A supplier of teaching kits sells to schools and, through its own web shop, to families. It needs a small wheeled sensing robot that pupils of ten and over bolt together, program over USB and run on a table. The robot drives up to an obstacle, notices it and backs off. It also notices the table's edge before it falls. A lamp shows which sensor has answered.

After the lesson everything is taken apart and used again, so nothing may be glued. The kit travels by parcel as loose pieces. Returns in this trade come mostly from electronics burnt by a wrong connection and from drives stripped when a child holds a wheel.

The robot must fit the supplier's system: M3 fasteners, holes 10 mm apart (5 mm on circuit boards), and three-way leads with 2.54 mm plugs. There must be room to add two more sensors beside the nose.

| Need | Target or limit |
|---|---|
| Volume | 30,000 a year |
| Factory cost, without cells | 25 US dollars at most |
| Size, loose leads not counted | 175 x 120 x 100 mm at most |
| Mass with cells | 450 g at most |
| Supply | 6 V from AA cells (IEC LR6) |
| Speed on a level table | 0.3 m/s at least |
| Turning | within a 200 mm circle, leads not counted |
| Ramps | 1 in 25, entered at the foot |
| Table edge at full speed | stops with all wheels on the table |
| Hand pressing on the top, up to 15 mm off the centre line | 50 N, no lasting bend |
| Held wheel, reversed cells, shorted port | no damage |
| Building | two 45-minute lessons, with a screwdriver and a small spanner |
| Changing cells | by a pupil, with the same tools |
| Standards | EN 71-1, EN 62115 |

The designer's answer:

**What the wheels have to do**

I start with the drive at the 450 g limit, a weight of 4.4 N. I allow a tenth of that as drag (0.44 N), the 1 in 25 ramp (0.18 N) and 1 m/s² of acceleration (0.45 N). Together that is 1.07 N. With two driven wheels of 54 mm it comes to 0.53 N × 27 mm = 14 mN m each.

Four driven wheels would also turn on the spot, but they scrub. On a 60 mm wheelbase with a friction of 0.8, turning alone takes about 30 mN m a side, twice what driving asks of a wheel. A steered axle needs a servo and a linkage, and can't turn inside 200 mm as simply. So I take two driven wheels and a sliding skid. A ball castor would roll better, but a dome nut costs almost nothing and suits the price aim.

A 030 can motor gives 0.65 mN m rated and 13,500 rpm at 6 V. Four gear stages at 90% each pass on 66%. The torque then asks for a reduction of at least 34:1, and 0.3 m/s (106 rpm) allows at most 127:1. I choose 4.8 × 2.82 × 3.2 × 2.5 = 108:1. That gives 125 rpm, 46 mN m rated and 206 mN m stalled. The tyres slip at roughly 40 mN m, so only a hand can stall a wheel.

**Stacking it inside 175 mm**

The gearmotors lie back to back across the plate, so both sides use the same mouldings. Over the tyres the robot is 105 mm wide.

The four cells could lie on the plate behind the motors. But the motor lugs end 28.5 mm behind the plate's centre, a cell case adds 58 mm, and the nose reaches 95.7 mm forward. That makes 182 mm, which is too long, and it hangs 92 g of cells on the skid. I put the case above the motors instead, on 35 mm posts, which leaves 9 mm under it for the motor leads. The controller stands on 20 mm posts above the case. The plugs on it top out at 86 mm.

The centre of mass then lies 6 mm behind the axle, and the rear skid, 64 mm back, carries 3.9 N × 6/64 = 0.37 N. That is little drag, but braking or backing off will lift it. Two more dome nuts therefore stand under the plate's front edge, 46 mm ahead of the axle, 25 mm either side of the centre line and 2.4 mm clear of the floor. The robot nods 3 degrees onto them, and the floor sensor's plug still clears the table by 3.5 mm. At the foot of a 1 in 25 ramp the surface has risen 1.8 mm under those nuts, so the wheels stay down.

One nut in the middle would do for braking, but not for a hand. At the deck's front edge the line from it to the wheel lies only 47.5 × 6/46 = 6 mm out, so a press 15 mm off the centre line would tip the robot onto the floor sensor's plug and could bend its pins. With the pair that line runs 25 + 22.5 × 6/46 = 28 mm out.

**Seeing the wall and the edge**

An ultrasonic sensor is poor at a floor 17 mm away. An infrared board does both jobs, so one board layout serves twice: one stands upright at the nose, the other faces down ahead of the wheels. Even the rear edge of the floor board is 42 mm ahead of the wheels' contact, which is 120 ms at 0.35 m/s. Two lamp boards, amber on the right and green on the left as seen from the front, are clamped behind the front board. Two perforated aluminium arms run back from the nose, each with six free holes for further sensors.

**Plate, brackets and a leaning hand**

The base plate is 1.6 mm glass-epoxy, 78 x 118 mm. A moulded ABS plate of that thickness would be about nine times less stiff, and ribs would take away the flat bolting faces. The laminate needs no mould and can come from the supplier of the circuit boards, which helps the cost.

For the wheels' supports the worst press is 50 N over the axle, 15 mm off centre. One wheel then carries 25 + 50 × 15/95 + 1.8 = 34.7 N.

- Plate: 32.9 N × 32.5 mm = 1,070 N mm. The net section through a column of holes is 76.4 × 1.6²/6 = 32.6 mm³, so 33 MPa, or 66 MPa if only half the length works. A press at the deck's front edge puts 43 N on the front skids instead, 30 mm ahead of the posts: 1,300 N mm on 21 mm³, or 62 MPa. Off the centre line one skid can take nearly all of it; with half the plate's width at work that makes 124 MPa.
- Switch board: it overhangs the front posts by 24 mm. 50 N × 24 mm on the 8.2 mm³ left by its row of holes is 146 MPa, which the laminate bears. Off the centre line, with only half the width at work, it is 292 MPa, and the laminate breaks at some 350.
- Front motor bracket: it takes 68% of the wheel's load. At its first foot hole that is 23.6 N × 22.5 mm = 531 N mm on 4 × 1.6²/6 = 1.71 mm³, or 311 MPa. That calls for S355 steel. Its holes are tapped, with three threads in 1.6 mm, so pupils need no nuts behind the motors.
- Cover lug: 46 N on a screw 4.5 mm from the wall gives about 30 MPa in 2 mm of ABS, which yields near 40.
- Output: the wheel overhangs its bronze bush. The stub sees 14 MPa where its flats begin, and the 2 mm pin about 430 MPa, so the pin is hardened steel.

**Gears that survive a held wheel**

Metal gears would be stronger, but moulded ones cost cents and run quietly. The compound gears alternate between acetal and nylon, so unlike plastics mesh. The last gear is glass-filled nylon. At a stall its teeth carry 0.206 N m / 7.5 mm = 27.5 N. I estimate some 65 MPa at their roots, still to be tested. A 0.3 A resettable fuse in each motor's line opens when a wheel is held.

**How the pieces are made**

At 60,000 gearmotors a year, moulds pay. Case parts, hub and battery case are ABS with 0.7 degrees of draft on most walls, and 3 degrees where the battery lid's and case's mould halves shut on each other. The tyre is pressed in natural rubber, 1 mm under the hub's diameter, and stretched over a 0.3 mm ridge. Brackets, arms and battery contacts are stamped; bracket and arm bends have an inner radius equal to the sheet. Motors, bushes, pins, standoffs, screws, switches and connectors are bought.

**Leads and wrong connections**

Each sensor or lamp has one black, red and yellow lead with the same plug at both ends. The leads loop freely, which makes them easy to trace and easy to snag; ties that hold them to the posts must still be added. The motor wires leave through a notch 1.15 mm deep that squeezes their 1.3 mm insulation against a pull. Behind the battery plug sit a 1.25 A resettable fuse and two transistors that block reversed cells. The spare red socket lies behind a diode, so a battery plugged in there feeds nothing.

Pupils program the robot through a USB-C socket in the middle of the deck's rear edge, where a cable comes in clear of the leads. It takes the place of three holes. The cable's 5 V only tells the serial chip that a computer is there, so the robot is programmed on its own cells.

**Building and service**

The gearmotors arrive closed, since greased gears would eat a lesson. Pupils screw the brackets on, then bolt skids, motors and posts to the plate and fit the wheels. They build the nose on the bench, where a straight driver reaches its screws, and set it on two short posts. Battery, controller, driver, arms and leads follow. To change cells, four nuts come off, the deck is laid aside on its leads, and the lid unclips.

**Check against the brief**

Size is met as drawn: 155 x 105 x 86 mm. The front sensor's lead arches to about 160 mm. Mass is open: my 400 g budget leaves 50 g for the floor sensors still to be added, and the whole is to be weighed. The supply is met with four AA cells in series. Speed is met by calculation at 6 V, about 0.34 m/s with drag; once the cells sag below about 5.3 V it falls under 0.3 m/s. AA cells spend much of their life down there, so the target is then missed and the reduction must come down: for 4.8 V, to about 98:1. Turning is met without those sensors: the robot sweeps 179 mm. The ramp is met, with 0.6 mm left under the front skids.

The hand load is met by calculation along the centre line, but not surely 15 mm off it over the axle: the bracket sees 311 of 355 MPa as drawn, and 354 MPa if the sheet is 0.1 mm thin, so it must be made wider or thicker. The same push at the deck's outer edge, over the axle, would give about 377 MPa and could bend it. Near the deck's front corners the robot doesn't tip: 15 mm off the centre line, a press there falls 13 mm inside the line from the front skid to the wheel. That the switch board holds there isn't shown: the margin is thin (292 of 350 MPa) and leaves out the notch effect of the holes, so the board needs a thicker laminate or a support under its front edge. Near the rear corners such a press tips it onto the plate's corner, which is to be tested.

The table edge, met head-on, is to be tested. If the robot rolls more than about 10 mm after the middle of the floor board passes the edge, the front skids hang over it and a hard brake can tip the nose. At a slant of more than about 22 degrees one of them passes the edge before the sensor does, and whether a hard brake then tips that corner is to be tested. In reverse, or at a slant of more than about 45 degrees from head-on, the target is missed: the rear skid or a wheel passes the edge before the sensor does. Four more floor sensors must go in, one ahead of each tyre and one behind each, both pairs farther out than the skids and on a smaller board, since the present one would make the robot 95 + 28 = 123 mm wide; the controller must get a stronger 5 V supply and four more input ports, since the two free ones are for the two further sensors. How far out they sit follows from the stopping distance, still to be measured; they cost money, some of the 20 mm of length left and some of the room in the turning circle, so size and turning must be checked once they are placed. Held wheel, reversed cells and shorted port are to be tested, as are building time and both standards.

Changing cells is met, though lifting the deck makes it slow. Two further sensors have their places. Noticing a wall, backing off and lighting the right lamp are to be tested.

Nothing is glued. Plate, boards and sensor leads keep to the supplier's system, but the drive misses it: a 2.2 mm tapping screw holds each wheel and wears its thread in the nylon, and the motor lugs' holes are 8.5 mm apart. The stubs must take M3 screws in metal threads, and the lugs' holes, with the bracket holes they meet, must move to 10 mm. Programming has its USB socket, within a cable's reach, and is to be tested. The volume suits the moulds and dies. Cost is not costed, and must be worked out against the 25 dollars before release; the laminate plate, shared mouldings, plastic gears and dome-nut skids serve it. So does leaving out wheel encoders, and the price of that is a robot that won't hold a perfectly straight line.

The model that follows still lacks the added floor sensors, their input ports, the stronger 5 V supply and the other changes named above, and they hold up its release.

design.py (build123d, millimetres) builds the pieces and their assembly, and ends with product, the parts list, where each made piece names the folder of its shop programs. Its other words: bodies: what moves as one, the first standing still; joins: how the copies of a body hold; joints: a tree, each at 0 in the pose drawn; holds_by: the pair that keeps a setting, or hand, or load; stops: copies that meet at the end of a range; couples: gears, screws, belts and cables; rolls: how it runs on the floor; springs: their two ends; cables: drawn only; order: each copy with the way it comes from, and how far; show: about six seconds of the product at work; along: threaded on before the wire is fixed; yearly: how many are made in a year; spec: the ratings, loads, sizes and flows of such a product; drives: what moves each axis. Part 1 of 2:

FILE: design.py
"""Two-wheel infrared sensing robot, bolted together from a classroom construction kit."""

import math

from build123d import *


UP = (Align.CENTER, Align.CENTER, Align.MIN)
DOWN = (Align.CENTER, Align.CENTER, Align.MAX)
SIDES = (1, -1)  # right and left, as seen facing the front sensor
DRAFT = 0.7  # degrees, on all mouldings
SHUT_OFF = 3  # degrees, where the mould's halves shut on each other
WALL_FILLET, RIB_FILLET = 0.6, 0.4  # inside corners of the cases
LEAD_IN = 0.3

# The kit's system
GRID = 10
FINE_GRID = GRID / 2
HOLE = 3.2  # clearance for M3
M3, M3_PITCH, M3_CORE = 3, 0.5, 2.5
BOARD_T = 1.6
BOARD_MARGIN = 4  # from the outer holes to the edge
BOARD_R = 3
TAB_X, TAB_W, TAB_DEEP, TAB_R = 18, 5.5, 1, 0.5  # notches where the infrared and switch boards break out of their panel
NUT_AF, NUT_H = 5.5, 2.4  # ISO 4032 M3
DOME_NUT_H, DOME_NUT_DEEP = 6, 3.6  # DIN 1587 M3
POST_AF = 5
LONG_POST, DECK_POST, SHORT_POST = 35, 20, 7
POST_STUD, SHORT_STUD = 6, 5
POST_X = 15

# Base plate
PLATE_COLUMNS, PLATE_ROWS = 8, 12
PLATE_END_ROW = (PLATE_ROWS - 1) * GRID / 2
PLATE_Z = NUT_H + DOME_NUT_H  # the rear skid sets it level
PLATE_TOP = PLATE_Z + BOARD_T
SPACER_D = 6  # rings lift the rear posts level with the front ones, which stand on the brackets' feet
FRONT_SKID_X, FRONT_SKID_Y = 25, -PLATE_END_ROW  # two more dome nuts, straight under the plate, so that they clear the floor and the foot of a ramp until the robot nods

# Motor brackets
BRACKET_T, BRACKET_W, BRACKET_R = 1.6, 7, 1.6
BRACKET_FOOT, BRACKET_HIGH = 20, 26
BRACKET_X = 31  # outer face of the upright
BRACKET_FOOT_HOLES = (6, 11, 16)  # from the outer face
SHEET_CORNER = 0.8

# Sensor brackets and arms
ANGLE_T, ANGLE_W, ANGLE_R = 1.2, 7.5, 1.2
ANGLE_FIRST = 5.5  # from the outer face to the first hole
ANGLE_SHORT, ANGLE_LONG = 2, 6  # holes in a leg
ARM_LEAN = 45

# Gearmotor case: z runs along the output from the back of the cap, x toward the lead
CASE_L, CASE_W, CASE_R, CASE_WALL = 41, 20.5, 1.6, 1.25
CAP_TOP, DECK_TOP = 4, 24.5  # the two seams
DECK_UNDER, DECK_FACE = 22.4, 23.6  # the deck is sunk below the seam
LUG_Z, LUG_T, LUG_L = 29.5, 2, 57
LUG_SPAN, LUG_PITCH, LUG_PILOT = 50, 8.5, 2
ROOF_HIGH, ROOF_LOW = 38, 35.5
ROOF_STEP = (4, 9)  # where the roof falls from high to low
ROOF_BEVEL = 2.5
RING_D, RING_TOP = 10.5, 38.6
RING_STEP_D, RING_STEP_H = 15, 0.3
CASE_SCREW_X, CASE_SCREW_Y = 17.2, 7
CASE_SCREW_L, CASE_SCREW_SEAT = 30, 2
TAPPING_D, TAPPING_PILOT, TAPPING_CLEAR, TAPPING_HEAD = 2.2, 1.75, 2.5, 4.2  # ST2.2
CORNER_BOSS = 2.1  # from the screw to the boss's inner faces
LIP_T, LIP_H, LIP_W, LIP_PLAY = 1, 1, 6, 0.1
LEAD_NOTCH_W, LEAD_NOTCH_H = 2.7, 1.15  # squeezes the wires' insulation, against a pull
CRADLE_H, CRADLE_PLAY, CAN_END_ROOM = 10, 0.1, 0.6
PAD_D, PAD_BORE, PAD_T, PAD_FITTED = 9, 3, 3, 2.1  # a foam ring holds the motor forward, and takes up the scatter of its length

# Gear train, 108:1, with faces wide enough for a stalled wheel
STAGES = ((0.3, 10, 48), (0.5, 11, 31), (0.5, 10, 32), (0.6, 10, 25))  # module, pinion, wheel
FIRST_CENTRES, CENTRES = [module * (pinion + wheel) / 2 for module, pinion, wheel in STAGES[:2]]
OUTPUT_X = -9
MIDDLE_X = OUTPUT_X + CENTRES
CAN_X = MIDDLE_X + FIRST_CENTRES
SHAFT_X = (CAN_X, MIDDLE_X, OUTPUT_X, MIDDLE_X, OUTPUT_X)  # rotor, three compound gears, output
FIRST_LEVEL, FACE_WIDTHS, WHEEL_GAP = 24.1, (1.3, 1.3, 2.9, 4.2), 0.7  # the gap is more than end float and rocking together
LEVELS = [(low, low + width) for k, width in enumerate(FACE_WIDTHS) for low in [FIRST_LEVEL + sum(FACE_WIDTHS[:k]) + k * WHEEL_GAP]]  # the faces of each stage's wheel
END_FLOAT, STACK_FLOAT = 0.1, 0.05  # at each end of a pin's two gears, and between them
PRESSURE_ANGLE = 20
SHIFT, PINION_ADDENDUM, ROOT_ROUND, BACKLASH = 0.4, 0.95, 0.55, 0.14  # in modules
COLLAR_D, COLLAR_H = 3.8, 0.25  # the thrust face on top of each pinion
RELIEF_D, RELIEF_RIM, WEB_T = 5.2, 0.9, (1.1, 1.1, 2.2)  # each wheel's underside is relieved between hub and rim; the gates lie there
PIN_D, PIN_L, PIN_BORE, PIN_END_PLAY = 2, 20, 2.08, 0.2
PIN_UNDER, PIN_CHAMFER = 0.1, 0.15  # each pin stands between two blind holes, so it is bought ground to length: never over, and this much under at most
PIN_SEAT, PIN_GUIDE, PIN_LAND = 1.97, 2.02, 2.8  # a seat grips with its lower land and guides with its upper
PIN_Z = {OUTPUT_X: 16.3, MIDDLE_X: 17}
PIN_BOSS_D = 4.4
GEAR_SEAT_Z = {OUTPUT_X: LEVELS[1][0] - END_FLOAT, MIDDLE_X: LEVELS[0][0] - END_FLOAT}
PINION_BORE, PINION_Z, PINION_CAP, PINION_LEAD_IN = 1.46, 23.8, 0.7, 0.15
CORING_D, CORING_DEEP = (4.8, 10.6), 2.4  # under the output gear
BUSH_BORE, BUSH_D, BUSH_L, BUSH_SEAT, BUSH_LIP_D = 6, 8, 2, 7.92, 6.6
THRUST_Z = LEVELS[-1][1] + END_FLOAT  # the cover's bosses end here
STUB_D, JOURNAL_TOP, STUB_TOP = BUSH_BORE - 0.08, 39, 44.5  # round in the bush, with two flats beyond it
STUB_FLATS, STUB_PILOT_DEPTH = 4.8, 7.2

# Can motor, size 030
CAN_D, CAN_FLATS, CAN_L = 15.5, 12, 18.6
CAN_BOSS_D, CAN_BOSS_H = 4, 1
SHAFT_D, SHAFT_L = 1.5, 4
KNURL_D, KNURL_L, KNURL_RIDGES = 1.56, 2.2, 10
ARMATURE_D, ARMATURE_L = 9.5, 12
TERMINAL_Y, TERMINAL_W, TERMINAL_T, TERMINAL_L = 5.5, 1.5, 0.3, 2
TERMINAL_Z = 2.6
PAD_Z = DECK_UNDER - CAN_L - PAD_FITTED
MOTOR_RPM, MOTOR_STALL, MOTOR_RATED, STAGE_EFFICIENCY = 13500, 0.0029, 0.00065, 0.9

# Wheels
TYRE_D, TYRE_W, TYRE_EDGE = 54, 10, 1.2
RIM_D, RIM_T = 44, 1.6
RIDGE_H, RIDGE_W, RIM_DRAFT, TYRE_STRETCH = 0.3, 2, 1.5, 0.5
DISC_T = 2.8
SPOKES, SPOKE_W = 8, 8.8
WINDOW_R, WINDOW_CORNER, WINDOW_DEEP, WINDOW_WALL = 20.2, 1, 6, 1.1
GROOVE_W, GROOVE_DEEP = 2, 1.4
SPOKE_SLOT_L = 6.5
HUB_BOSS_D, HUB_RECESS_D = 9.5, 6.5
HUB_SOCKET, HUB_FLOOR, HUB_PLAY = 5.2, 3, 0.2
WHEEL_SCREW_L = 9.5
WHEEL_X = 42.5  # inner face
WHEEL_ANGLE = 7
AXLE_Z = TYRE_D / 2
MOTOR_X = BRACKET_X - LUG_Z
STUB_END = MOTOR_X + STUB_TOP - WHEEL_X  # from the wheel's inner face

# Battery case, for four IEC LR6 (AA) cells
CELL_D, CELL_L, CELL_PITCH = 14.3, 50.3, 14.6
BOX_L, BOX_W, BOX_H, BOX_R = 58, 62, 15, 2
BOX_WALL, BOX_END, BOX_FLOOR = 1.5, 1.7, 1.3  # the end walls bear the springs
BOX_LUG_T, BOX_LUG_SPAN, BOX_LUG_HOLES = 1.5, 70, 4
BOX_LUG_W = (BOX_LUG_HOLES - 1) * GRID + 2 * BOARD_MARGIN
BOX_INNER = BOX_L / 2 - BOX_END
CELL_Z = BOX_FLOOR + CELL_D / 2
CELL_Y = [(k - 1.5) * CELL_PITCH for k in range(4)]
WINDOW_W, SLOT_W = 5.5, 2.5
LOW_WINDOW, HIGH_WINDOW = (BOX_FLOOR, 6), (8.2, 11.4)
SLOT = (LOW_WINDOW[0], HIGH_WINDOW[1])
KEEPER_T, KEEPER_PLAY = 1.3, 0.1  # a post behind each low window keeps a contact against the wall
KEEPER_H = LOW_WINDOW[1] - BOX_FLOOR
END_WINDOW_W, KEEPER_INSET = 3.6, 0.2
DIVIDER_T, DIVIDER_H, BUTTRESS_H = 1.1, 4, 11.5  # ribs from end to end, and up the end walls between the contacts
LEAD_SLOT_W, LEAD_SLOT_H = 1.15, 1.8  # squeezes a wire's insulation, against a pull
LID_T, LID_RAIL, LID_END, LID_BEVEL = 1.2, 1, 24.5, 0.5
LID_RAIL_W = 1.4  # leaves 1 mm where a strap's window cuts into it
CATCH_W, CATCH_Z, CATCH_OUT, CATCH_LAND, CATCH_RAMP = 12, 6, 0.6, 0.5, 2  # one on each side wall
CATCH_SLOT, CATCH_PLAY = 1, 0.1
STRAP_T, STRAP_LEG, STRAP_BAR, STRAP_LIP = 1.1, 4, 2.5, 0.8
GRIP_RIBS = (6, 8, 10, 12)
CONTACT_T, CONTACT_H, LINK_W, END_W = 0.3, 12, 24, 13
BOSS_D, BOSS_H = 3.4, 0.6
LANCE_TOP, LANCE_L, LANCE_RISE = 10, 3, 14  # they stand 0.7 out
TONGUE_ROOT, TONGUE_SLOT = 1.5, 0.5  # each lance is the bent tip of a tongue that is long enough to spring back
LINK_LANCES, END_LANCES = (2.4, (0,)), (1.4, (-4.4, 4.4))  # width, places
FOOT_BESIDE, FOOT_H = 0.7, 0.7  # a plate stands on a foot under each tongue, in the low window, and so clears the floor's fillet
TAG_W, TAG_H, TAG_HOLE = 3, 2.4, 1.2
SPRING_D, SPRING_WIRE, SPRING_COILS, SPRING_FREE = 5.8, 0.45, 2.5, 7
KEEPER_X = BOX_INNER - CONTACT_T - KEEPER_PLAY
CELL_PLUS = BOX_INNER - CONTACT_T - BOSS_H
SPRING_L = 2 * BOX_INNER - 2 * CONTACT_T - BOSS_H - CELL_L

# Heights and places of the decks
FRONT_POST_Y = -LUG_SPAN / 2
REAR_POST_Y = FRONT_POST_Y + BOX_LUG_SPAN
DECK_Y = (FRONT_POST_Y + REAR_POST_Y) / 2
POST_Z = PLATE_TOP + BRACKET_T
SKID_SCREW_Z = PLATE_TOP + BRACKET_T  # a ring under each skid screw's head keeps its tip off the floor of the dome nut
BOX_Z = POST_Z + LONG_POST
DECK_Z = BOX_Z + BOX_LUG_T + DECK_POST
SENSOR_SPAN_X, SENSOR_SPAN_Y = 40, 20  # over the holes of the infrared and switch boards
CONTROLLER_SPAN_X, CONTROLLER_SPAN_Y = 50, BOX_LUG_SPAN
SENSOR_X = SENSOR_SPAN_X / 2
FLOOR_BOARD_Y = -PLATE_END_ROW - SENSOR_SPAN_Y / 2
FLOOR_BOARD_TOP = PLATE_TOP + SHORT_POST + BOARD_T
NOSE_Y = -PLATE_END_ROW - SENSOR_SPAN_Y - ANGLE_FIRST  # front face of the sensor brackets
NOSE_Z = FLOOR_BOARD_TOP + ANGLE_FIRST + GRID  # lowest holes of the front board
FRONT_FACE = NOSE_Y - 2 * BOARD_T

# Headers and plugs: 0.64 mm square pins at 2.54 mm
PITCH, PIN, PIN_OUT, PIN_TAIL, PIN_HOLE = 2.54, 0.64, 6, 3, 1
PIN_GRIP = 0.62  # the opening of a bar or contact that holds a pin
CRIMP_DEEP = 3  # from a plug's mouth to its crimps
ANGLED_BACK, ANGLED_RISE = 3.5, PITCH / 2
RAISED_RISE = 8.5  # the floor sensor's plug hangs low
PLUG_L, PLUG_T, SOCKET_H = 14, 2.5, 8.5
XH_PITCH, XH_L, XH_W, XH_H, XH_WALL, XH_FLOOR, XH_PLUG_TOP = 2.5, 7.4, 5.8, 7, 0.8, 2, 11  # JST XH
WIRE_D = 1.3

# Parts on the boards, each about its board's centre, or about the middle hole of a lamp board
PORT_X, PORT_ROWS = 15.7, 4
OUT_PORTS_Y, IN_PORTS_Y = -2.7, 13.3
SERVO_PORTS_Y, SPARE_PORTS_Y = -16, 23.8
MOTOR_HEADERS = ((15, -25.5), (-18, -25.5))
DRIVER_X, DRIVER_Y, DRIVER_ROWS, DRIVER_WAYS = -0.7, -21.6, 5 * PITCH, 6  # the middle of its two sockets
DRIVER_W, DRIVER_FRONT, DRIVER_REAR, DRIVER_R = 24, -8.5, 17, 1
BATTERY_SOCKET, SPARE_SOCKET, POWER_SWITCH = (-17, 27), (-17, 19), (-8.6, 25.6)
POWER_W, POWER_H, POWER_OUT, POWER_STEM, POWER_TRAVEL, POWER_ROWS = 8, 8, 13, (3, 4), 2.5, 5
PUSH_SWITCH, SWITCH_HEADER = (-0.5, 1.5), (10.2, -4)
PUSH_W, PUSH_H, PUSH_D, PUSH_OUT, PUSH_TRAVEL = 12, 3.6, 7, 8, 0.3
PUSH_LEGS, PUSH_HOLE = (5, 12.5), 1.3
USB_W, USB_L, USB_H, USB_R, USB_WALL, USB_DEEP = 8.94, 7.3, 3.2, 1.2, 0.3, 6.2  # USB-C
USB_TONGUE, USB_LEG, USB_SLOT = (6.7, 0.7), (0.2, 0.9, 1.2), (1.7, 0.6)
USB_LEGS = [(side * 4.32, y) for side in SIDES for y in (0.52, 4.7)]  # from the middle of the socket's back
USB_SOCKET = (0, CONTROLLER_SPAN_Y / 2 + BOARD_MARGIN + 0.5 - USB_L)  # the mouth stands 0.5 beyond the deck's rear edge
SENSOR_HEADER = (6.4, -4)
LAMP_BOARD_X, LAMP_BOARD_H, LAMP_BOARD_R = (-3.5, 17.5), 20, 2.5
LAMP_HEADER, LAMP = (6, 5.5), (13.3, -4.5)
LAMP_D, LAMP_FLANGE, LAMP_H = 5, 5.8, 8.6


def at_z(z):
    return Plane.XY.offset(z)


def row(count, pitch):
    """Evenly spaced places about zero."""
    return [(k - (count - 1) / 2) * pitch for k in range(count)]


def lean(height, draft=DRAFT):
    """What the draft takes off a wall over that height."""
    return height * math.tan(math.radians(draft))


def edges_at(builder, z):
    """The edges that lie level at that height."""
    return builder.edges().filter_by(Plane.XY).filter_by_position(Axis.Z, z - 0.01, z + 0.01)


def new_edges_above(builder, z):
    """The edges in which the last feature meets the rest, above that height."""
    return builder.edges(Select.NEW).filter_by(lambda edge: edge.center().Z > z + 0.01)


def lug_roots(plane, wall, z, way):
    """The section of the fillets between two opposite walls and their lugs' faces at z; way: 1 above the lugs, -1 below."""
    with BuildSketch(plane) as roots:
        with Locations((0, z + way * WALL_FILLET / 2)):
            with GridLocations(2 * wall, 0, 2, 1):
                Rectangle(2 * WALL_FILLET, WALL_FILLET)
        with Locations((0, z + way * WALL_FILLET)):
            with GridLocations(2 * (wall + WALL_FILLET), 0, 2, 1):
                Circle(WALL_FILLET, mode=Mode.SUBTRACT)
    return roots.sketch


def grid(centre, columns, rows, pitch=PITCH):
    return [(centre[0] + x, centre[1] + y) for y in row(rows, pitch) for x in row(columns, pitch)]


# ---------------------------------------------------------------- plate and boards

def plate_holes():
    """The grid, and a further row on each centre line."""
    return [(x, y) for x in [0, *row(PLATE_COLUMNS, GRID)] for y in [0, *row(PLATE_ROWS, GRID)]]


def edge_holes(span_x, span_y, closed):
    """Holes along both sides and the -y edge of a board; closed: along the +y edge too."""
    places = grid((0, 0), round(span_x / FINE_GRID) + 1, round(span_y / FINE_GRID) + 1, FINE_GRID)
    return [(x, y) for x, y in places if abs(x) == span_x / 2 or y == -span_y / 2 or closed and y == span_y / 2]


def lamp_board_holes():
    return grid((0, 0), 1, 3, FINE_GRID)


def around(holes):
    """The outline (x0, y0, x1, y1, corner radius) of a board with these holes."""
    xs, ys = zip(*holes)
    return min(xs) - BOARD_MARGIN, min(ys) - BOARD_MARGIN, max(xs) + BOARD_MARGIN, max(ys) + BOARD_MARGIN, BOARD_R


CONTROLLER_HOLES = [(x, y) for x, y in edge_holes(CONTROLLER_SPAN_X, CONTROLLER_SPAN_Y, True) if y < CONTROLLER_SPAN_Y / 2 or abs(x) > FINE_GRID]  # the USB socket takes the place of three
SENSOR_HOLES = edge_holes(SENSOR_SPAN_X, SENSOR_SPAN_Y, False)
SENSOR_TABS = (-TAB_X, TAB_X)
DRIVER_OUTLINE = (-DRIVER_W / 2, DRIVER_FRONT, DRIVER_W / 2, DRIVER_REAR, DRIVER_R)
LAMP_OUTLINE = (LAMP_BOARD_X[0], -LAMP_BOARD_H / 2, LAMP_BOARD_X[1], LAMP_BOARD_H / 2, LAMP_BOARD_R)

# Lead holes of the connectors, switches and lamps, in the order of their pins
OUT_PINS = grid((PORT_X, OUT_PORTS_Y), 3, PORT_ROWS)
IN_PINS = grid((PORT_X, IN_PORTS_Y), 3, PORT_ROWS)
MOTOR_PINS = [grid(at, 2, 1) for at in MOTOR_HEADERS]
DRIVER_PINS = [grid((0, y), DRIVER_WAYS, 1)[::way] for y, way in zip(row(2, DRIVER_ROWS), SIDES)]  # the rows count opposite ways, so the driver works either way round
SOCKET_PINS = [[(DRIVER_X + x, DRIVER_Y + y) for x, y in pins] for pins in DRIVER_PINS]
BATTERY_PINS, SPARE_PINS = grid(BATTERY_SOCKET, 1, 2, XH_PITCH), grid(SPARE_SOCKET, 1, 2, XH_PITCH)
POWER_PINS = [(POWER_SWITCH[0] + x, POWER_SWITCH[1] + y) for y in row(2, POWER_ROWS) for x in row(3, PITCH)]
PUSH_PINS = [(PUSH_SWITCH[0] + x, PUSH_SWITCH[1] + y) for x in row(2, PUSH_LEGS[0]) for y in row(2, PUSH_LEGS[1])]
SWITCH_PINS, SENSOR_PINS = grid(SWITCH_HEADER, 3, 1), grid(SENSOR_HEADER, 3, 1)
LAMP_HEADER_PINS, LAMP_PINS = grid(LAMP_HEADER, 1, 3), grid(LAMP, 2, 1)


def laminate(outline, *drilled, tabs=(), slots=()):
    """A bare glass-epoxy board; drilled: (diameter, places); tabs: the notches in its +y edge; slots: places of the USB socket's legs."""
    x0, y0, x1, y1, corner = outline
    with BuildPart() as board:
        with BuildSketch():
            with Locations(((x0 + x1) / 2, (y0 + y1) / 2)):
                RectangleRounded(x1 - x0, y1 - y0, corner)
            for x in tabs:
                with Locations((x, y1)):
                    RectangleRounded(TAB_W, 2 * TAB_DEEP, TAB_R, mode=Mode.SUBTRACT)
            for x, y in slots:
                with Locations((x, y)):
                    SlotOverall(*USB_SLOT, rotation=90, mode=Mode.SUBTRACT)
            for d, places in drilled:
                with Locations(*places):
                    Circle(d / 2, mode=Mode.SUBTRACT)
        extrude(amount=BOARD_T)
    return board.part


def make_base_plate():
    return laminate(around(plate_holes()), (HOLE, plate_holes()))


def make_controller_board():
    leads = [*OUT_PINS, *IN_PINS, *sum(MOTOR_PINS + SOCKET_PINS, []), *BATTERY_PINS, *SPARE_PINS, *POWER_PINS]
    return laminate(around(CONTROLLER_HOLES), (HOLE, CONTROLLER_HOLES), (PIN_HOLE, leads), slots=[(USB_SOCKET[0] + x, USB_SOCKET[1] + y) for x, y in USB_LEGS])


def make_driver_board():
    return laminate(DRIVER_OUTLINE, (PIN_HOLE, sum(DRIVER_PINS, [])))


def make_switch_board():
    return laminate(around(SENSOR_HOLES), (HOLE, SENSOR_HOLES), (PIN_HOLE, SWITCH_PINS), (PUSH_HOLE, PUSH_PINS), tabs=SENSOR_TABS)


def make_front_board():
    return laminate(around(SENSOR_HOLES), (HOLE, SENSOR_HOLES), (PIN_HOLE, SENSOR_PINS), tabs=SENSOR_TABS)


def make_floor_board():
    """The same infrared sensor, with a higher header."""
    return make_front_board()


def make_amber_board():
    return laminate(LAMP_OUTLINE, (HOLE, lamp_board_holes()), (PIN_HOLE, LAMP_HEADER_PINS + LAMP_PINS))


def make_green_board():
    """The same laminate, with the other lamp."""
    return make_amber_board()


# ---------------------------------------------------------------- bent strips

def angle_strip(width, t, radius, foot_l, upright_l, d, foot_holes, upright_holes):
    """An L with its outer corner on the x axis: the foot runs along -y, the upright along +z."""
    with BuildPart() as strip:
        with BuildSketch(Plane.YZ) as section:
            Polygon((0, 0), (0, upright_l), (-t, upright_l), (-t, t), (-foot_l, t), (-foot_l, 0), align=None)
            fillet(section.vertices().sort_by_distance((-t, t, 0))[0], radius)
            fillet(section.vertices().sort_by_distance((0, 0, 0))[0], radius + t)
        extrude(amount=width / 2, both=True)
        ends = strip.edges().filter_by(Axis.Z).group_by(Axis.Y)[0] + strip.edges().filter_by(Axis.Y).group_by(Axis.Z)[-1]
        fillet(ends, SHEET_CORNER)
        with Locations(*[(0, -y, 0) for y in foot_holes]):
            Cylinder(d / 2, t, align=UP, mode=Mode.SUBTRACT)
        with Locations(Plane.XZ):
            with Locations(*[(0, z, 0) for z in upright_holes]):
                Cylinder(d / 2, t, align=UP, mode=Mode.SUBTRACT)
    return strip.part


def leg_holes(count):
    return [ANGLE_FIRST + k * GRID for k in range(count)]


def leg_length(count):
    return leg_holes(count)[-1] + BOARD_MARGIN


BRACKET_LUG_HOLES = [AXLE_Z - PLATE_TOP + z for z in row(2, LUG_PITCH)]


def make_motor_bracket():
    """All five holes are tapped M3 straight in the steel: three threads, which bear twice a screw's preload."""
    return angle_strip(BRACKET_W, BRACKET_T, BRACKET_R, BRACKET_FOOT, BRACKET_HIGH, M3, BRACKET_FOOT_HOLES, BRACKET_LUG_HOLES)


def make_sensor_bracket():
    return angle_strip(ANGLE_W, ANGLE_T, ANGLE_R, leg_length(ANGLE_SHORT), leg_length(ANGLE_SHORT), HOLE, leg_holes(ANGLE_SHORT), leg_holes(ANGLE_SHORT))


def make_sensor_arm():
    return angle_strip(ANGLE_W, ANGLE_T, ANGLE_R, leg_length(ANGLE_LONG), leg_length(ANGLE_SHORT), HOLE, leg_holes(ANGLE_LONG), leg_holes(ANGLE_SHORT))


# ---------------------------------------------------------------- gearmotor

CASE_SCREWS = [(sx * CASE_SCREW_X, sy * CASE_SCREW_Y) for sx in SIDES for sy in SIDES]
ROOM_L, ROOM_W = CASE_L - 2 * CASE_WALL, CASE_W - 2 * CASE_WALL
LIP_X, LIP_Y = [room / 2 - LIP_PLAY - LIP_T / 2 for room in (ROOM_L, ROOM_W)]


def case_outline(z, inset=0.0):
    with BuildSketch(at_z(z)) as outline:
        RectangleRounded(CASE_L - 2 * inset, CASE_W - 2 * inset, CASE_R - inset / 2)
    return outline.sketch


def corner_bosses(z, boss):
    """A screw boss in each corner of the case."""
    with BuildSketch(at_z(z)) as bosses:
        with Locations(*[(x + math.copysign(boss, x), y + math.copysign(boss, y)) for x, y in CASE_SCREWS]):
            RectangleRounded(4 * boss, 4 * boss, boss)
    return bosses.sketch


def cornered_room(mouth, floor, boss):
    """The hollow of the cap, with its screw bosses left."""
    with BuildPart() as room:
        with BuildSketch(at_z(mouth)):
            Rectangle(ROOM_L, ROOM_W)
        extrude(amount=floor - mouth, taper=DRAFT)
        extrude(corner_bosses(floor, boss), amount=mouth - floor, taper=DRAFT, mode=Mode.SUBTRACT)
    return room.part


def can_outline(z, play=0.0):
    with BuildSketch(at_z(z)) as outline:
        Circle(CAN_D / 2 + play)
        Rectangle(CAN_FLATS + 2 * play, 2 * CAN_D, mode=Mode.INTERSECT)
    return outline.sketch


def make_rear_cap():
    """Closes the back, and carries the foam ring that holds the motor forward."""
    with BuildPart() as cap:
        extrude(case_outline(CAP_TOP), amount=-CAP_TOP, taper=DRAFT)
        fillet(cap.faces().sort_by(Axis.Z)[0].edges(), 0.6)
        add(cornered_room(CAP_TOP, CASE_WALL, TAPPING_HEAD / 2 + 1.1), mode=Mode.SUBTRACT)
        extrude(Pos(CAN_X, 0) * can_outline(PAD_Z + PAD_FITTED - CAN_END_ROOM, CRADLE_PLAY), amount=CAP_TOP, mode=Mode.SUBTRACT)  # the bosses make way for the longest motor
        with Locations((CAN_X, 0, CASE_WALL)):  # seat and spigot of the ring
            Cylinder(PAD_D / 2, PAD_Z - CASE_WALL, align=UP)
        with Locations((CAN_X, 0, PAD_Z)):
            Cone(PAD_BORE / 2, PAD_BORE / 2 - LEAD_IN, PAD_FITTED / 2, align=UP)
        with Locations((0, 0, CAP_TOP)):  # lips that locate it in the body, each on a pad
            with GridLocations(2 * CENTRES, 2 * LIP_Y, 2, 2):
                Box(LIP_W / 2, LIP_T, LIP_H, align=UP)
            with GridLocations(2 * CENTRES, 2 * (LIP_Y + LIP_PLAY), 2, 2):
                Box(LIP_W / 2, LIP_T + 2 * LIP_PLAY, CAP_TOP - CASE_WALL, align=DOWN)
        with Locations((CASE_L / 2, 0, CAP_TOP)):
            Box(3 * CASE_WALL, LEAD_NOTCH_W, 2 * LEAD_NOTCH_H, mode=Mode.SUBTRACT)
        with Locations(*CASE_SCREWS):
            Cylinder(TAPPING_CLEAR / 2, CAP_TOP, align=UP, mode=Mode.SUBTRACT)
            Cylinder(TAPPING_HEAD / 2 + 0.1, CASE_SCREW_SEAT, align=UP, mode=Mode.SUBTRACT)
    return cap.part


def make_motor_pad():
    """Drawn free: the motor squeezes it by 30%."""
    with BuildPart() as pad:
        Cylinder(PAD_D / 2, PAD_T, align=UP)
        Cylinder(PAD_BORE / 2, PAD_T, align=UP, mode=Mode.SUBTRACT)
    return pad.part


def make_motor_body():
    """The motor sits under its deck, the gear pins stand on it."""
    with BuildPart() as body:
        extrude(case_outline(CAP_TOP), amount=DECK_TOP - CAP_TOP, taper=DRAFT)
        extrude(case_outline(CAP_TOP, CASE_WALL), amount=DECK_UNDER - CAP_TOP, taper=DRAFT, mode=Mode.SUBTRACT)
        fillet(edges_at(body, DECK_UNDER), WALL_FILLET)
        with BuildSketch(at_z(DECK_FACE)):  # the well for the first gear leaves lands for the cover's bosses
            Rectangle(2 * LIP_X - LIP_T, ROOM_W - 2 * lean(DECK_TOP - CAP_TOP))
            add(corner_bosses(0, CORNER_BOSS), mode=Mode.SUBTRACT)
        extrude(amount=DECK_TOP - DECK_FACE, mode=Mode.SUBTRACT)
        fillet(edges_at(body, DECK_FACE), RIB_FILLET)
        with BuildSketch(at_z(DECK_UNDER)):  # a wall and a rib hold the motor by its flats
            with Locations((CAN_X - CAN_FLATS / 2 - CRADLE_PLAY, 0)):
                Rectangle(CASE_WALL, ROOM_W + 0.5, align=(Align.MAX, Align.CENTER))
            with Locations((CAN_X + CAN_FLATS / 2 + CRADLE_PLAY, 0)):
                Rectangle(ROOM_L / 2 + 0.3 - CAN_X - CAN_FLATS / 2, CASE_WALL, align=(Align.MIN, Align.CENTER))
            with Locations((OUTPUT_X, 0)):  # another wall braces the seat of the output's pin
                Rectangle(CASE_WALL, ROOM_W + 0.5)
        extrude(amount=-CRADLE_H, taper=DRAFT)
        fillet(new_edges_above(body, DECK_UNDER - CRADLE_H), RIB_FILLET)
        with Locations((0, 0, DECK_TOP)):  # lips that locate the cover
            with GridLocations(2 * LIP_X, 0, 2, 1):
                Box(LIP_T, LIP_W, LIP_H, align=UP)
        for x, foot in PIN_Z.items():  # pin seats
            with BuildSketch(at_z(DECK_UNDER)):
                with Locations((x, 0)):
                    Circle(PIN_BOSS_D / 2)
            extrude(amount=foot - CASE_WALL - DECK_UNDER, taper=DRAFT)
            with Locations((x, 0, DECK_FACE)):  # the lower gear rests here
                Cylinder(PIN_BOSS_D / 2, GEAR_SEAT_Z[x] - DECK_FACE, align=UP)
            with Locations((x, 0, foot)):
                Cylinder(PIN_SEAT / 2, PIN_LAND, align=UP, mode=Mode.SUBTRACT)
            with Locations((x, 0, foot + PIN_LAND)):
                Cone(PIN_SEAT / 2, PIN_GUIDE / 2, GEAR_SEAT_Z[x] - foot - 2 * PIN_LAND, align=UP, mode=Mode.SUBTRACT)
            with Locations((x, 0, GEAR_SEAT_Z[x])):
                Cylinder(PIN_GUIDE / 2, PIN_LAND, align=DOWN, mode=Mode.SUBTRACT)
                Cone(PIN_GUIDE / 2, PIN_GUIDE / 2 + LEAD_IN, LEAD_IN, align=DOWN, mode=Mode.SUBTRACT)
        with Locations((CAN_X, 0, DECK_UNDER)):  # passes the pinion and centres the motor's boss
            Cylinder(CAN_BOSS_D / 2 + 0.02, DECK_FACE - DECK_UNDER, align=UP, mode=Mode.SUBTRACT)
            Cone(CAN_BOSS_D / 2 + LEAD_IN, CAN_BOSS_D / 2, LEAD_IN, align=UP, mode=Mode.SUBTRACT)
        with Locations(*[(x, y, DECK_TOP) for x, y in CASE_SCREWS]):
            Cylinder(TAPPING_CLEAR / 2, DECK_TOP - DECK_UNDER + WALL_FILLET, align=DOWN, mode=Mode.SUBTRACT)
    return body.part


def roof_profile(inset=0.0):
    """The cover from the side: high over the output, low over the motor."""
    end, slide = CASE_L / 2 + 1, inset * 0.4
    high, low = ROOF_HIGH - inset, ROOF_LOW - inset
    with BuildSketch(Plane.XZ) as profile:
        Polygon((-end, DECK_TOP), (end, DECK_TOP), (end, low - ROOF_BEVEL - 1 - slide), (end - ROOF_BEVEL - 1 - slide, low), (ROOF_STEP[1] - slide / 2, low),
                (ROOF_STEP[0] - slide / 2, high), (-end + ROOF_BEVEL + 1 + slide, high), (-end, high - ROOF_BEVEL - 1 - slide), align=None)
    return profile.sketch


def make_gear_cover():
    """Carries the output's bearing and the two mounting lugs."""
    with BuildPart() as room:
        with BuildSketch(at_z(DECK_TOP)):
            Rectangle(ROOM_L, ROOM_W)
        extrude(amount=ROOF_HIGH - DECK_TOP, taper=DRAFT)
        extrude(roof_profile(CASE_WALL), amount=CASE_W, both=True, mode=Mode.INTERSECT)
        fillet(room.edges().filter_by_position(Axis.Z, LUG_Z, ROOF_HIGH), WALL_FILLET)
        extrude(corner_bosses(ROOF_HIGH, CORNER_BOSS), amount=DECK_TOP - ROOF_HIGH, taper=DRAFT, mode=Mode.SUBTRACT)
        fillet(new_edges_above(room, DECK_TOP), RIB_FILLET)
    with BuildPart() as cover:
        extrude(case_outline(LUG_Z), amount=ROOF_HIGH + 1 - LUG_Z, taper=DRAFT)
        extrude(case_outline(LUG_Z), amount=DECK_TOP - LUG_Z, taper=DRAFT)
        extrude(roof_profile(), amount=CASE_W, both=True, mode=Mode.INTERSECT)
        with BuildSketch(at_z(LUG_Z)):
            RectangleRounded(LUG_L, CASE_W, CASE_R)
        extrude(amount=LUG_T, taper=DRAFT)
        extrude(lug_roots(Plane.XZ, CASE_L / 2 - lean(LUG_T + WALL_FILLET), LUG_Z + LUG_T, 1), amount=CASE_W / 2 - CASE_R, both=True)
        extrude(lug_roots(Plane.XZ, CASE_L / 2 - lean(WALL_FILLET), LUG_Z, -1), amount=CASE_W / 2 - CASE_R, both=True)
        add(room.part, mode=Mode.SUBTRACT)
        with BuildSketch(at_z(ROOF_HIGH - 0.5)):  # bosses for the output's bearing and the middle pin
            with Locations((OUTPUT_X, 0)):
                Circle(RING_D / 2 - 0.1)
            with Locations((MIDDLE_X, 0)):
                Circle(PIN_BOSS_D / 2)
        extrude(amount=THRUST_Z - ROOF_HIGH + 0.5, taper=DRAFT)
        fillet(new_edges_above(cover, THRUST_Z).sort_by(SortBy.LENGTH)[-1], RIB_FILLET)  # round the bearing's boss
        with Locations((OUTPUT_X, 0, ROOF_HIGH)):
            Cylinder(RING_STEP_D / 2, RING_STEP_H, align=UP)
            Cylinder(RING_D / 2, RING_TOP - ROOF_HIGH, align=UP)
        with Locations((OUTPUT_X, 0, THRUST_Z)):  # seat of the bush, which is captive between a lip and the gear
            Cylinder(BUSH_LIP_D / 2, RING_TOP - THRUST_Z, align=UP, mode=Mode.SUBTRACT)
            Cylinder(BUSH_SEAT / 2, BUSH_L, align=UP, mode=Mode.SUBTRACT)
            Cone(BUSH_SEAT / 2 + LEAD_IN, BUSH_SEAT / 2, LEAD_IN, align=UP, mode=Mode.SUBTRACT)
        with Locations((MIDDLE_X, 0, THRUST_Z)):
            Cylinder(PIN_GUIDE / 2, PIN_Z[MIDDLE_X] + PIN_L + PIN_END_PLAY - THRUST_Z, align=UP, mode=Mode.SUBTRACT)
            Cone(PIN_D / 2 + LEAD_IN, PIN_D / 2, LEAD_IN, align=UP, mode=Mode.SUBTRACT)
        for x, y in CASE_SCREWS:  # pilot holes, cored up to the roof
            depth = (ROOF_HIGH if x < 0 else ROOF_LOW) - CASE_WALL - LEAD_IN - DECK_TOP
            with Locations((x, y, DECK_TOP)):
                Cone(TAPPING_PILOT / 2 + 0.03, TAPPING_PILOT / 2 + 0.03 - lean(depth), depth, align=UP, mode=Mode.SUBTRACT)
        with Locations((0, 0, LUG_Z)):
            with GridLocations(LUG_SPAN, LUG_PITCH, 2, 2):
                Cylinder(HOLE / 2, LUG_T, align=UP, mode=Mode.SUBTRACT)
            with GridLocations(LUG_SPAN, 0, 2, 1):
                Cylinder(LUG_PILOT / 2, LUG_T, align=UP, mode=Mode.SUBTRACT)
    return cover.part


def root_radius(stage, pinion):
    module, count = STAGES[stage][0], STAGES[stage][1 if pinion else 2]
    return module * (count / 2 + (SHIFT if pinion else -SHIFT) - 1.25)


def teeth(stage, pinion, z):
    """Involute outline, with fully round roots, of a stage's pinion (a tooth toward its mate) or wheel (a gap toward it)."""
    module, count = STAGES[stage][0], STAGES[stage][1 if pinion else 2]
    shift, alpha = SHIFT if pinion else -SHIFT, math.radians(PRESSURE_ANGLE)
    pitch_r = module * count / 2
    base_r, root_r = pitch_r * math.cos(alpha), root_radius(stage, pinion)
    tip_r = pitch_r + module * (shift + (PINION_ADDENDUM if pinion else 1))
    thick = module * (math.pi / 2 + 2 * shift * math.tan(alpha) - BACKLASH / 2)
    involute = lambda a: math.tan(a) - a
    half = lambda r: thick / (2 * pitch_r) + involute(alpha) - involute(math.acos(min(base_r / r, 1)))
    foot_r = root_r + module * ROOT_ROUND
    start_r, step = max(base_r, foot_r), 2 * math.pi / count
    toward = math.pi if (SHAFT_X[stage + 1] < SHAFT_X[stage]) == pinion else 0
    polar = lambda r, a: (r * math.cos(a), r * math.sin(a))
    edges = []
    for k in range(count):
        middle = toward + step * (k + (0 if pinion else 0.5))
        spot = lambda r, way, a=middle: polar(r, a + way * half(r))
        for way in SIDES:
            edges.append(Edge.make_three_point_arc(spot(start_r, way), spot((start_r + tip_r) / 2, way), spot(tip_r, way)))
            if start_r > foot_r:
                edges.append(Edge.make_line(spot(foot_r, way), spot(start_r, way)))
        edges.append(Edge.make_line(spot(tip_r, -1), spot(tip_r, 1)))
        edges.append(Edge.make_three_point_arc(spot(foot_r, 1), polar(root_r, middle + step / 2), spot(foot_r, -1, middle + step)))
    with BuildSketch(at_z(z)) as outline:
        add(Face(Wire(edges)))
    return outline.sketch


def make_motor_pinion():
    """Pressed over the knurl until its closed end stops on the shaft, whose rear end stands on an anvil; it then passes through the deck with the motor."""
    bore = DECK_UNDER + SHAFT_L - PINION_Z
    with BuildPart() as pinion:
        extrude(teeth(0, True, PINION_Z), amount=bore + PINION_CAP)
        with Locations((0, 0, PINION_Z)):
            Cylinder(PINION_BORE / 2, bore, align=UP, mode=Mode.SUBTRACT)
            Cone(PINION_BORE / 2 + PINION_LEAD_IN, PINION_BORE / 2, 2 * PINION_LEAD_IN, align=UP, mode=Mode.SUBTRACT)
    return pinion.part


def compound_gear(stage):
    """The wheel of this stage under the pinion of the next. It bears on its hub and its collar only."""
    low, high = LEVELS[stage]
    top = LEVELS[stage + 2][0] - STACK_FLOAT if stage + 2 < len(LEVELS) else LEVELS[-1][1]
    with BuildPart() as gear:
        extrude(teeth(stage, False, low), amount=high - low)
        extrude(teeth(stage + 1, True, high), amount=top - COLLAR_H - high)
        with Locations((0, 0, top)):
            Cylinder(COLLAR_D / 2, COLLAR_H, align=DOWN)
        with BuildSketch(at_z(low)):
            Circle(root_radius(stage, False) - RELIEF_RIM)
            Circle(RELIEF_D / 2, mode=Mode.SUBTRACT)
        extrude(amount=high - low - WEB_T[stage], mode=Mode.SUBTRACT)
        with Locations((0, 0, low)):
            Cylinder(PIN_BORE / 2, top - low, align=UP, mode=Mode.SUBTRACT)
    return gear.part


def make_first_gear():
    return compound_gear(0)


def make_second_gear():
    return compound_gear(1)


def make_third_gear():
    return compound_gear(2)


def stub_outline(z, play=0.0):
    with BuildSketch(at_z(z)) as outline:
        Circle((STUB_D + play) / 2)
        Rectangle(2 * STUB_D, STUB_FLATS + play, mode=Mode.INTERSECT)
    return outline.sketch


def make_output_gear():
    """Runs on its pin and in the cover's bush; the stub's flats drive the wheel."""
    low, high = LEVELS[3]
    with BuildPart() as gear:
        extrude(teeth(3, False, low), amount=high - low)
        with Locations((0, 0, high)):
            Cylinder(STUB_D / 2, JOURNAL_TOP - high, align=UP)
        extrude(stub_outline(JOURNAL_TOP), amount=STUB_TOP - JOURNAL_TOP, taper=DRAFT)
        chamfer(gear.faces().sort_by(Axis.Z)[-1].edges(), LEAD_IN)
        with Locations((0, 0, STUB_TOP)):
            Cylinder(TAPPING_PILOT / 2, STUB_PILOT_DEPTH, align=DOWN, mode=Mode.SUBTRACT)
        with Locations((0, 0, low)):
            Cylinder(PIN_BORE / 2, PIN_Z[OUTPUT_X] + PIN_L + PIN_END_PLAY - low, align=UP, mode=Mode.SUBTRACT)
        with BuildSketch(at_z(low)):
            Circle(CORING_D[1] / 2)
            Circle(CORING_D[0] / 2, mode=Mode.SUBTRACT)
        extrude(amount=CORING_DEEP, mode=Mode.SUBTRACT)
    return gear.part


def make_output_bush():
    with BuildPart() as bush:
        Cylinder(BUSH_D / 2, BUSH_L, align=UP)
        Cylinder(BUSH_BORE / 2, BUSH_L, align=UP, mode=Mode.SUBTRACT)
        chamfer(bush.edges().filter_by(GeomType.CIRCLE), 0.2)
    return bush.part


def make_gear_pin():
    with BuildPart() as pin:
        Cylinder(PIN_D / 2, PIN_L, align=UP)
        chamfer(pin.edges().filter_by(GeomType.CIRCLE), PIN_CHAMFER)
    return pin.part


def make_can_motor():
    """Front face at z = 0."""
    with BuildPart() as can:
        extrude(can_outline(0), amount=-CAN_L)
        chamfer(can.faces().sort_by(Axis.Z)[-1].edges(), LEAD_IN)
        Cylinder(CAN_BOSS_D / 2, CAN_BOSS_H, align=UP)
        with Locations((0, 0, -CAN_L)):
            with GridLocations(0, 2 * TERMINAL_Y, 1, 2):
                Box(TERMINAL_W, TERMINAL_T, TERMINAL_L, align=DOWN)
        with Locations((0, 0, -CAN_L)):
            Cylinder(SHAFT_D / 2 + 0.02, CAN_L + CAN_BOSS_H, align=UP, mode=Mode.SUBTRACT)
        with Locations((0, 0, -CAN_L / 2)):
            Cylinder(ARMATURE_D / 2 + 0.3, ARMATURE_L + 0.2, mode=Mode.SUBTRACT)
    return can.part


def make_rotor():
    with BuildPart() as rotor:
        with Locations((0, 0, SHAFT_L)):
            Cylinder(SHAFT_D / 2, SHAFT_L + CAN_L, align=DOWN)
        chamfer(rotor.faces().sort_by(Axis.Z)[-1].edges(), 0.15)
        with BuildSketch(at_z(SHAFT_L - 0.2)):  # straight knurl
            with PolarLocations(KNURL_D / 2 - 0.15, KNURL_RIDGES):
                RegularPolygon(0.15, 4)
        extrude(amount=-KNURL_L)
        with Locations((0, 0, -CAN_L / 2)):
            Cylinder(ARMATURE_D / 2, ARMATURE_L)
    return rotor.part


def make_capacitor():
    """Ceramic disc; its leads lie against the motor's terminals."""
    reach, wire = 8.5, 0.5
    side = TERMINAL_Y - TERMINAL_T / 2 - wire / 2
    with BuildPart() as capacitor:
        with Locations((-reach, 0)):
            Cylinder(2, 2)
            fillet(capacitor.edges().filter_by(GeomType.CIRCLE), 0.8)
            Box(wire, 2 * side + wire, wire)
        with Locations(*[(-reach, s * side) for s in SIDES]):
            Box(reach + TERMINAL_W / 2, wire, wire, align=(Align.MIN, Align.CENTER, Align.CENTER))
    return capacitor.part


# ---------------------------------------------------------------- wheel

def rim_line(less=0.0):
    """The tyre's seat from the inner face to the outer, with the ridge that keeps the tyre on."""
    r, land = RIM_D / 2 - less, (TYRE_W - RIDGE_W) / 2
    edge = r - lean(land, RIM_DRAFT)
    return [(edge, 0), (r, land), (r + RIDGE_H, TYRE_W / 2), (r, TYRE_W - land), (edge, TYRE_W)]


def spoke_window(z, grow=0.0):
    """The rounded triangle between two spokes."""
    half = math.pi / SPOKES
    apex = (SPOKE_W / 2 - grow) / math.sin(half)
    with BuildSketch(at_z(z)) as window:
        Polygon((apex, 0), (apex + RIM_D * math.cos(half), -RIM_D * math.sin(half)), (apex + RIM_D * math.cos(half), RIM_D * math.sin(half)), align=None)
        Circle(WINDOW_R + grow, mode=Mode.INTERSECT)
        fillet(window.vertices(), WINDOW_CORNER + grow)
    return window.sketch


def make_wheel_hub():
    inner, under = RIM_D / 2 - RIM_T, TYRE_W - DISC_T
    boss_end = STUB_END - HUB_SOCKET
    collar = extrude(spoke_window(under, WINDOW_WALL), amount=DISC_T - WINDOW_DEEP, taper=DRAFT)
    window = extrude(spoke_window(TYRE_W), amount=-WINDOW_DEEP, taper=DRAFT)
    with BuildPart() as hub:
        with BuildSketch(Plane.XZ):
            Polygon(*rim_line(), (HUB_RECESS_D / 2, TYRE_W), (HUB_RECESS_D / 2 - lean(TYRE_W), STUB_END + HUB_FLOOR), (TAPPING_CLEAR / 2, STUB_END + HUB_FLOOR),
                    (TAPPING_CLEAR / 2, boss_end), (HUB_BOSS_D / 2 - lean(under - boss_end), boss_end), (HUB_BOSS_D / 2, under), (inner - lean(under, RIM_DRAFT) / 2, under), (inner + lean(under, RIM_DRAFT) / 2, 0), align=None)
        revolve(axis=Axis.Z)
        extrude(stub_outline(boss_end, HUB_PLAY), amount=HUB_SOCKET, taper=DRAFT, mode=Mode.SUBTRACT)
        chamfer(hub.faces().sort_by(Axis.Z)[0].inner_wires()[0].edges(), LEAD_IN)
        with PolarLocations(0, SPOKES, start_angle=180 / SPOKES):
            add(collar)
            add(window, mode=Mode.SUBTRACT)
        with BuildSketch(at_z(TYRE_W)):  # a groove along each spoke
            with PolarLocations(0, SPOKES):
                Rectangle(WINDOW_R, GROOVE_W, align=(Align.MIN, Align.CENTER))
        extrude(amount=-GROOVE_DEEP, mode=Mode.SUBTRACT)
        with BuildSketch(at_z(under)):  # slotted bolt holes, one grid step from the centre
            with PolarLocations(GRID, SPOKES):
                Circle(HOLE / 2)
                SlotOverall(SPOKE_SLOT_L, GROOVE_W - 0.4)
        extrude(amount=DISC_T, mode=Mode.SUBTRACT)
    return hub.part


def make_tyre():
    with BuildPart() as tyre:
        with BuildSketch(Plane.XZ) as section:
            Polygon((TYRE_D / 2, 0), (TYRE_D / 2, TYRE_W), *rim_line(TYRE_STRETCH)[::-1], align=None)
            fillet(section.vertices().group_by(Axis.X)[-1], TYRE_EDGE)
        revolve(axis=Axis.Z)
    return tyre.part


# ---------------------------------------------------------------- battery case

LINKS = [(1, -CELL_PITCH), (1, CELL_PITCH), (-1, 0)]  # end of the case, place along it
ENDS = [(-1, CELL_Y[0]), (-1, CELL_Y[3])]  # plus, minus
LANCES = [*[(end, y, WINDOW_W) for end, y in LINKS], *[(end, y + beside, END_WINDOW_W) for end, y in ENDS for beside in END_LANCES[1]]]  # end, place, window's width
BUTTRESSES = [(1, 0, SLOT_W + 2 * DIVIDER_T), *[(-1, side * CELL_PITCH, DIVIDER_T) for side in SIDES]]
LID_Z = BOX_H + LID_RAIL


def box_windows():
    """Openings in the end walls: (end, place, width, (from z, to z)). The slot cores out the wide buttress."""
    return [*[(end, y, width, span) for end, y, width in LANCES for span in (LOW_WINDOW, HIGH_WINDOW)], (1, 0, SLOT_W, SLOT)]


def side_wall(z):
    """The outside of the case's side wall at that height."""
    return BOX_W / 2 - lean(z)


def catch_slot():
    """The way of the mould's blade through a lug, up to the underside of a catch. It forms the wall, and shuts on the other half with its three free sides."""
    with BuildPart() as slot:
        for z in (0, CATCH_Z):
            draft, shut = lean(CATCH_Z - z), lean(CATCH_Z - z, SHUT_OFF)
            with BuildSketch(at_z(z)):
                with Locations((0, side_wall(CATCH_Z) - draft)):
                    Rectangle(CATCH_W + 2 * (CATCH_PLAY + shut), draft + CATCH_SLOT + shut, align=(Align.CENTER, Align.MIN))
        loft(ruled=True)
    return slot.part

def make_battery_case():
    ramp_top = CATCH_Z + CATCH_LAND + CATCH_RAMP
    with BuildPart() as catch:
        with BuildSketch(Plane.YZ):
            Polygon((side_wall(CATCH_Z) - CATCH_OUT, CATCH_Z), (side_wall(CATCH_Z) + CATCH_OUT, CATCH_Z), (side_wall(CATCH_Z) + CATCH_OUT, CATCH_Z + CATCH_LAND),
                    (side_wall(ramp_top), ramp_top), (side_wall(CATCH_Z) - CATCH_OUT, ramp_top), align=None)
        extrude(amount=CATCH_W / 2, both=True)
    with BuildPart() as case:
        with BuildSketch():
            RectangleRounded(BOX_L, BOX_W, BOX_R)
        extrude(amount=BOX_H, taper=DRAFT)
        with BuildSketch():  # lugs
            RectangleRounded(BOX_LUG_W, BOX_LUG_SPAN + 2 * BOARD_MARGIN, BOARD_R)
            with GridLocations(GRID, BOX_LUG_SPAN, BOX_LUG_HOLES, 2):
                Circle(HOLE / 2, mode=Mode.SUBTRACT)
        extrude(amount=BOX_LUG_T)
        extrude(lug_roots(Plane.YZ, side_wall(BOX_LUG_T + WALL_FILLET), BOX_LUG_T, 1), amount=BOX_LUG_W / 2, both=True)
        with BuildSketch(at_z(BOX_H)):
            RectangleRounded(2 * (BOX_INNER + lean(BOX_H - BOX_FLOOR)), BOX_W - 2 * BOX_WALL + 2 * lean(BOX_H - BOX_FLOOR), BOX_R / 2)
        extrude(amount=BOX_FLOOR - BOX_H, taper=DRAFT, mode=Mode.SUBTRACT)
        fillet(edges_at(case, BOX_FLOOR), WALL_FILLET)
        with BuildSketch(at_z(BOX_FLOOR)):
            with GridLocations(0, CELL_PITCH, 1, 3):
                Rectangle(2 * KEEPER_X - KEEPER_T, DIVIDER_T)
        extrude(amount=DIVIDER_H, taper=DRAFT)
        fillet(edges_at(case, BOX_FLOOR).filter_by(Axis.X).filter_by_position(Axis.Y, CELL_Y[0], CELL_Y[-1]), RIB_FILLET)
        for end, y, width in BUTTRESSES:
            with BuildSketch(at_z(BOX_FLOOR + BUTTRESS_H)):
                with Locations((end * (KEEPER_X - KEEPER_T + BOX_INNER + BOX_END / 2) / 2, y)):
                    Rectangle(BOX_INNER + BOX_END / 2 - KEEPER_X + KEEPER_T, width)
            extrude(amount=-BUTTRESS_H, taper=-DRAFT)
        with BuildSketch(at_z(BOX_FLOOR)):  # keepers; the windows cut their backs square
            for end, y, width in LANCES:
                with Locations((end * (KEEPER_X + (KEEPER_PLAY - KEEPER_T) / 2), y)):
                    Rectangle(KEEPER_T + KEEPER_PLAY, width - 2 * KEEPER_INSET)
        extrude(amount=KEEPER_H, taper=DRAFT)
        for end, y, width, (low, high) in box_windows():
            with Locations((end * (KEEPER_X + BOX_END), y, low)):
                Box(2 * BOX_END, width, high - low, align=UP, mode=Mode.SUBTRACT)
        with Locations(*[(end * BOX_L / 2, y, BOX_H) for end, y in ENDS]):
            Box(3 * BOX_END, LEAD_SLOT_W, LEAD_SLOT_H, align=DOWN, mode=Mode.SUBTRACT)
        with PolarLocations(0, 2):
            add(catch_slot(), mode=Mode.SUBTRACT)
            add(catch.part)
    return case.part


STRAP_W = CATCH_W + 2 * (CATCH_PLAY + STRAP_LEG)  # at the foot
STRAP_SILL = CATCH_Z - CATCH_PLAY
STRAP_FOOT = STRAP_SILL - STRAP_BAR


def strap_face():
    """A strap from the side. It widens up to the lid, along the faces on which the mould shuts."""
    foot, root = STRAP_W / 2, STRAP_W / 2 + lean(LID_Z - STRAP_FOOT, SHUT_OFF)
    half = [(foot, STRAP_FOOT), (root, LID_Z), (root - lean(LID_T), LID_Z + LID_T)]
    with BuildSketch(Plane.XZ) as face:
        Polygon(*half, *[(-x, z) for x, z in half[::-1]], align=None)
    return face.sketch


def strap_window():
    """The way of the mould's finger past the lid's edge, down to the bar of a strap."""
    with BuildPart() as window:
        with BuildSketch(at_z(STRAP_SILL)):
            with Locations((0, side_wall(STRAP_SILL))):
                Rectangle(CATCH_W + 2 * CATCH_PLAY, 2 * STRAP_T, align=(Align.CENTER, Align.MIN))
        extrude(amount=LID_Z + LID_T - STRAP_SILL, taper=-SHUT_OFF)
    return window.part


def make_battery_lid():
    """Lies on the side walls, which the springs don't load, and fits either way round. A strap on each side snaps under a square catch, and a fingernail lifts it off by its lip."""
    top, lip_top, root = LID_Z + LID_T, STRAP_FOOT + STRAP_T, side_wall(LID_Z) - 2 * LID_BEVEL
    with BuildPart() as strap:
        with BuildSketch(Plane.YZ):
            Polygon((side_wall(STRAP_FOOT), STRAP_FOOT), (side_wall(STRAP_FOOT) + STRAP_T + STRAP_LIP, STRAP_FOOT), (side_wall(STRAP_FOOT) + STRAP_T + STRAP_LIP, lip_top),
                    (side_wall(lip_top) + STRAP_T, lip_top), (side_wall(top) + STRAP_T, top - LID_BEVEL), (side_wall(top) + STRAP_T - LID_BEVEL, top), (root, top), (root, BOX_H),
                    (side_wall(BOX_H), BOX_H), align=None)
        extrude(amount=STRAP_W, both=True)
        extrude(strap_face(), amount=BOX_W, both=True, mode=Mode.INTERSECT)
    with BuildPart() as lid:
        with BuildSketch(at_z(LID_Z)):
            RectangleRounded(2 * LID_END, 2 * side_wall(LID_Z), BOX_R / 2)
        extrude(amount=LID_T)
        chamfer(lid.faces().sort_by(Axis.Z)[-1].edges(), LID_BEVEL)
        with Locations((0, 0, LID_Z)):
            with GridLocations(0, 2 * side_wall(LID_Z) - LID_RAIL_W, 1, 2):
                Box(2 * LID_END - BOX_R, LID_RAIL_W, LID_RAIL, align=DOWN)
        for k, length in enumerate(GRIP_RIBS):
            with Locations((LID_END - 11 + 2.4 * k, 0, top)):
                Box(1, length, 0.4, align=UP)
        with PolarLocations(0, 2):
            add(strap.part)
            add(strap_window(), mode=Mode.SUBTRACT)
    return lid.part


def contact_outline(width, lances, tag):
    """Corners (x, y, radius) of a contact plate whose feet stand on y = 0."""
    half = lances[0] / 2 + FOOT_BESIDE
    feet = [(x + across, y, 0.3) for x in lances[1] for across, y in ((-half, FOOT_H), (-half, 0), (half, 0), (half, FOOT_H))]
    ear = [(TAG_W / 2, CONTACT_H, 0.3), (TAG_W / 2, CONTACT_H + TAG_H, 0.8), (-TAG_W / 2, CONTACT_H + TAG_H, 0.8), (-TAG_W / 2, CONTACT_H, 0.3)]
    return [(-width / 2, FOOT_H, 0.3), *feet, (width / 2, FOOT_H, 0.3), (width / 2, CONTACT_H, 1), *(ear if tag else []), (-width / 2, CONTACT_H, 1)]


def tongue_slot(x, width):
    """Corners of the slot round a tongue."""
    inner, outer, top = width / 2, width / 2 + TONGUE_SLOT, LANCE_TOP + TONGUE_SLOT
    half = [(inner, LANCE_TOP), (inner, TONGUE_ROOT), (outer, TONGUE_ROOT), (outer, top)]
    return [(x + across, y) for across, y in half] + [(x - across, y) for across, y in half[::-1]]
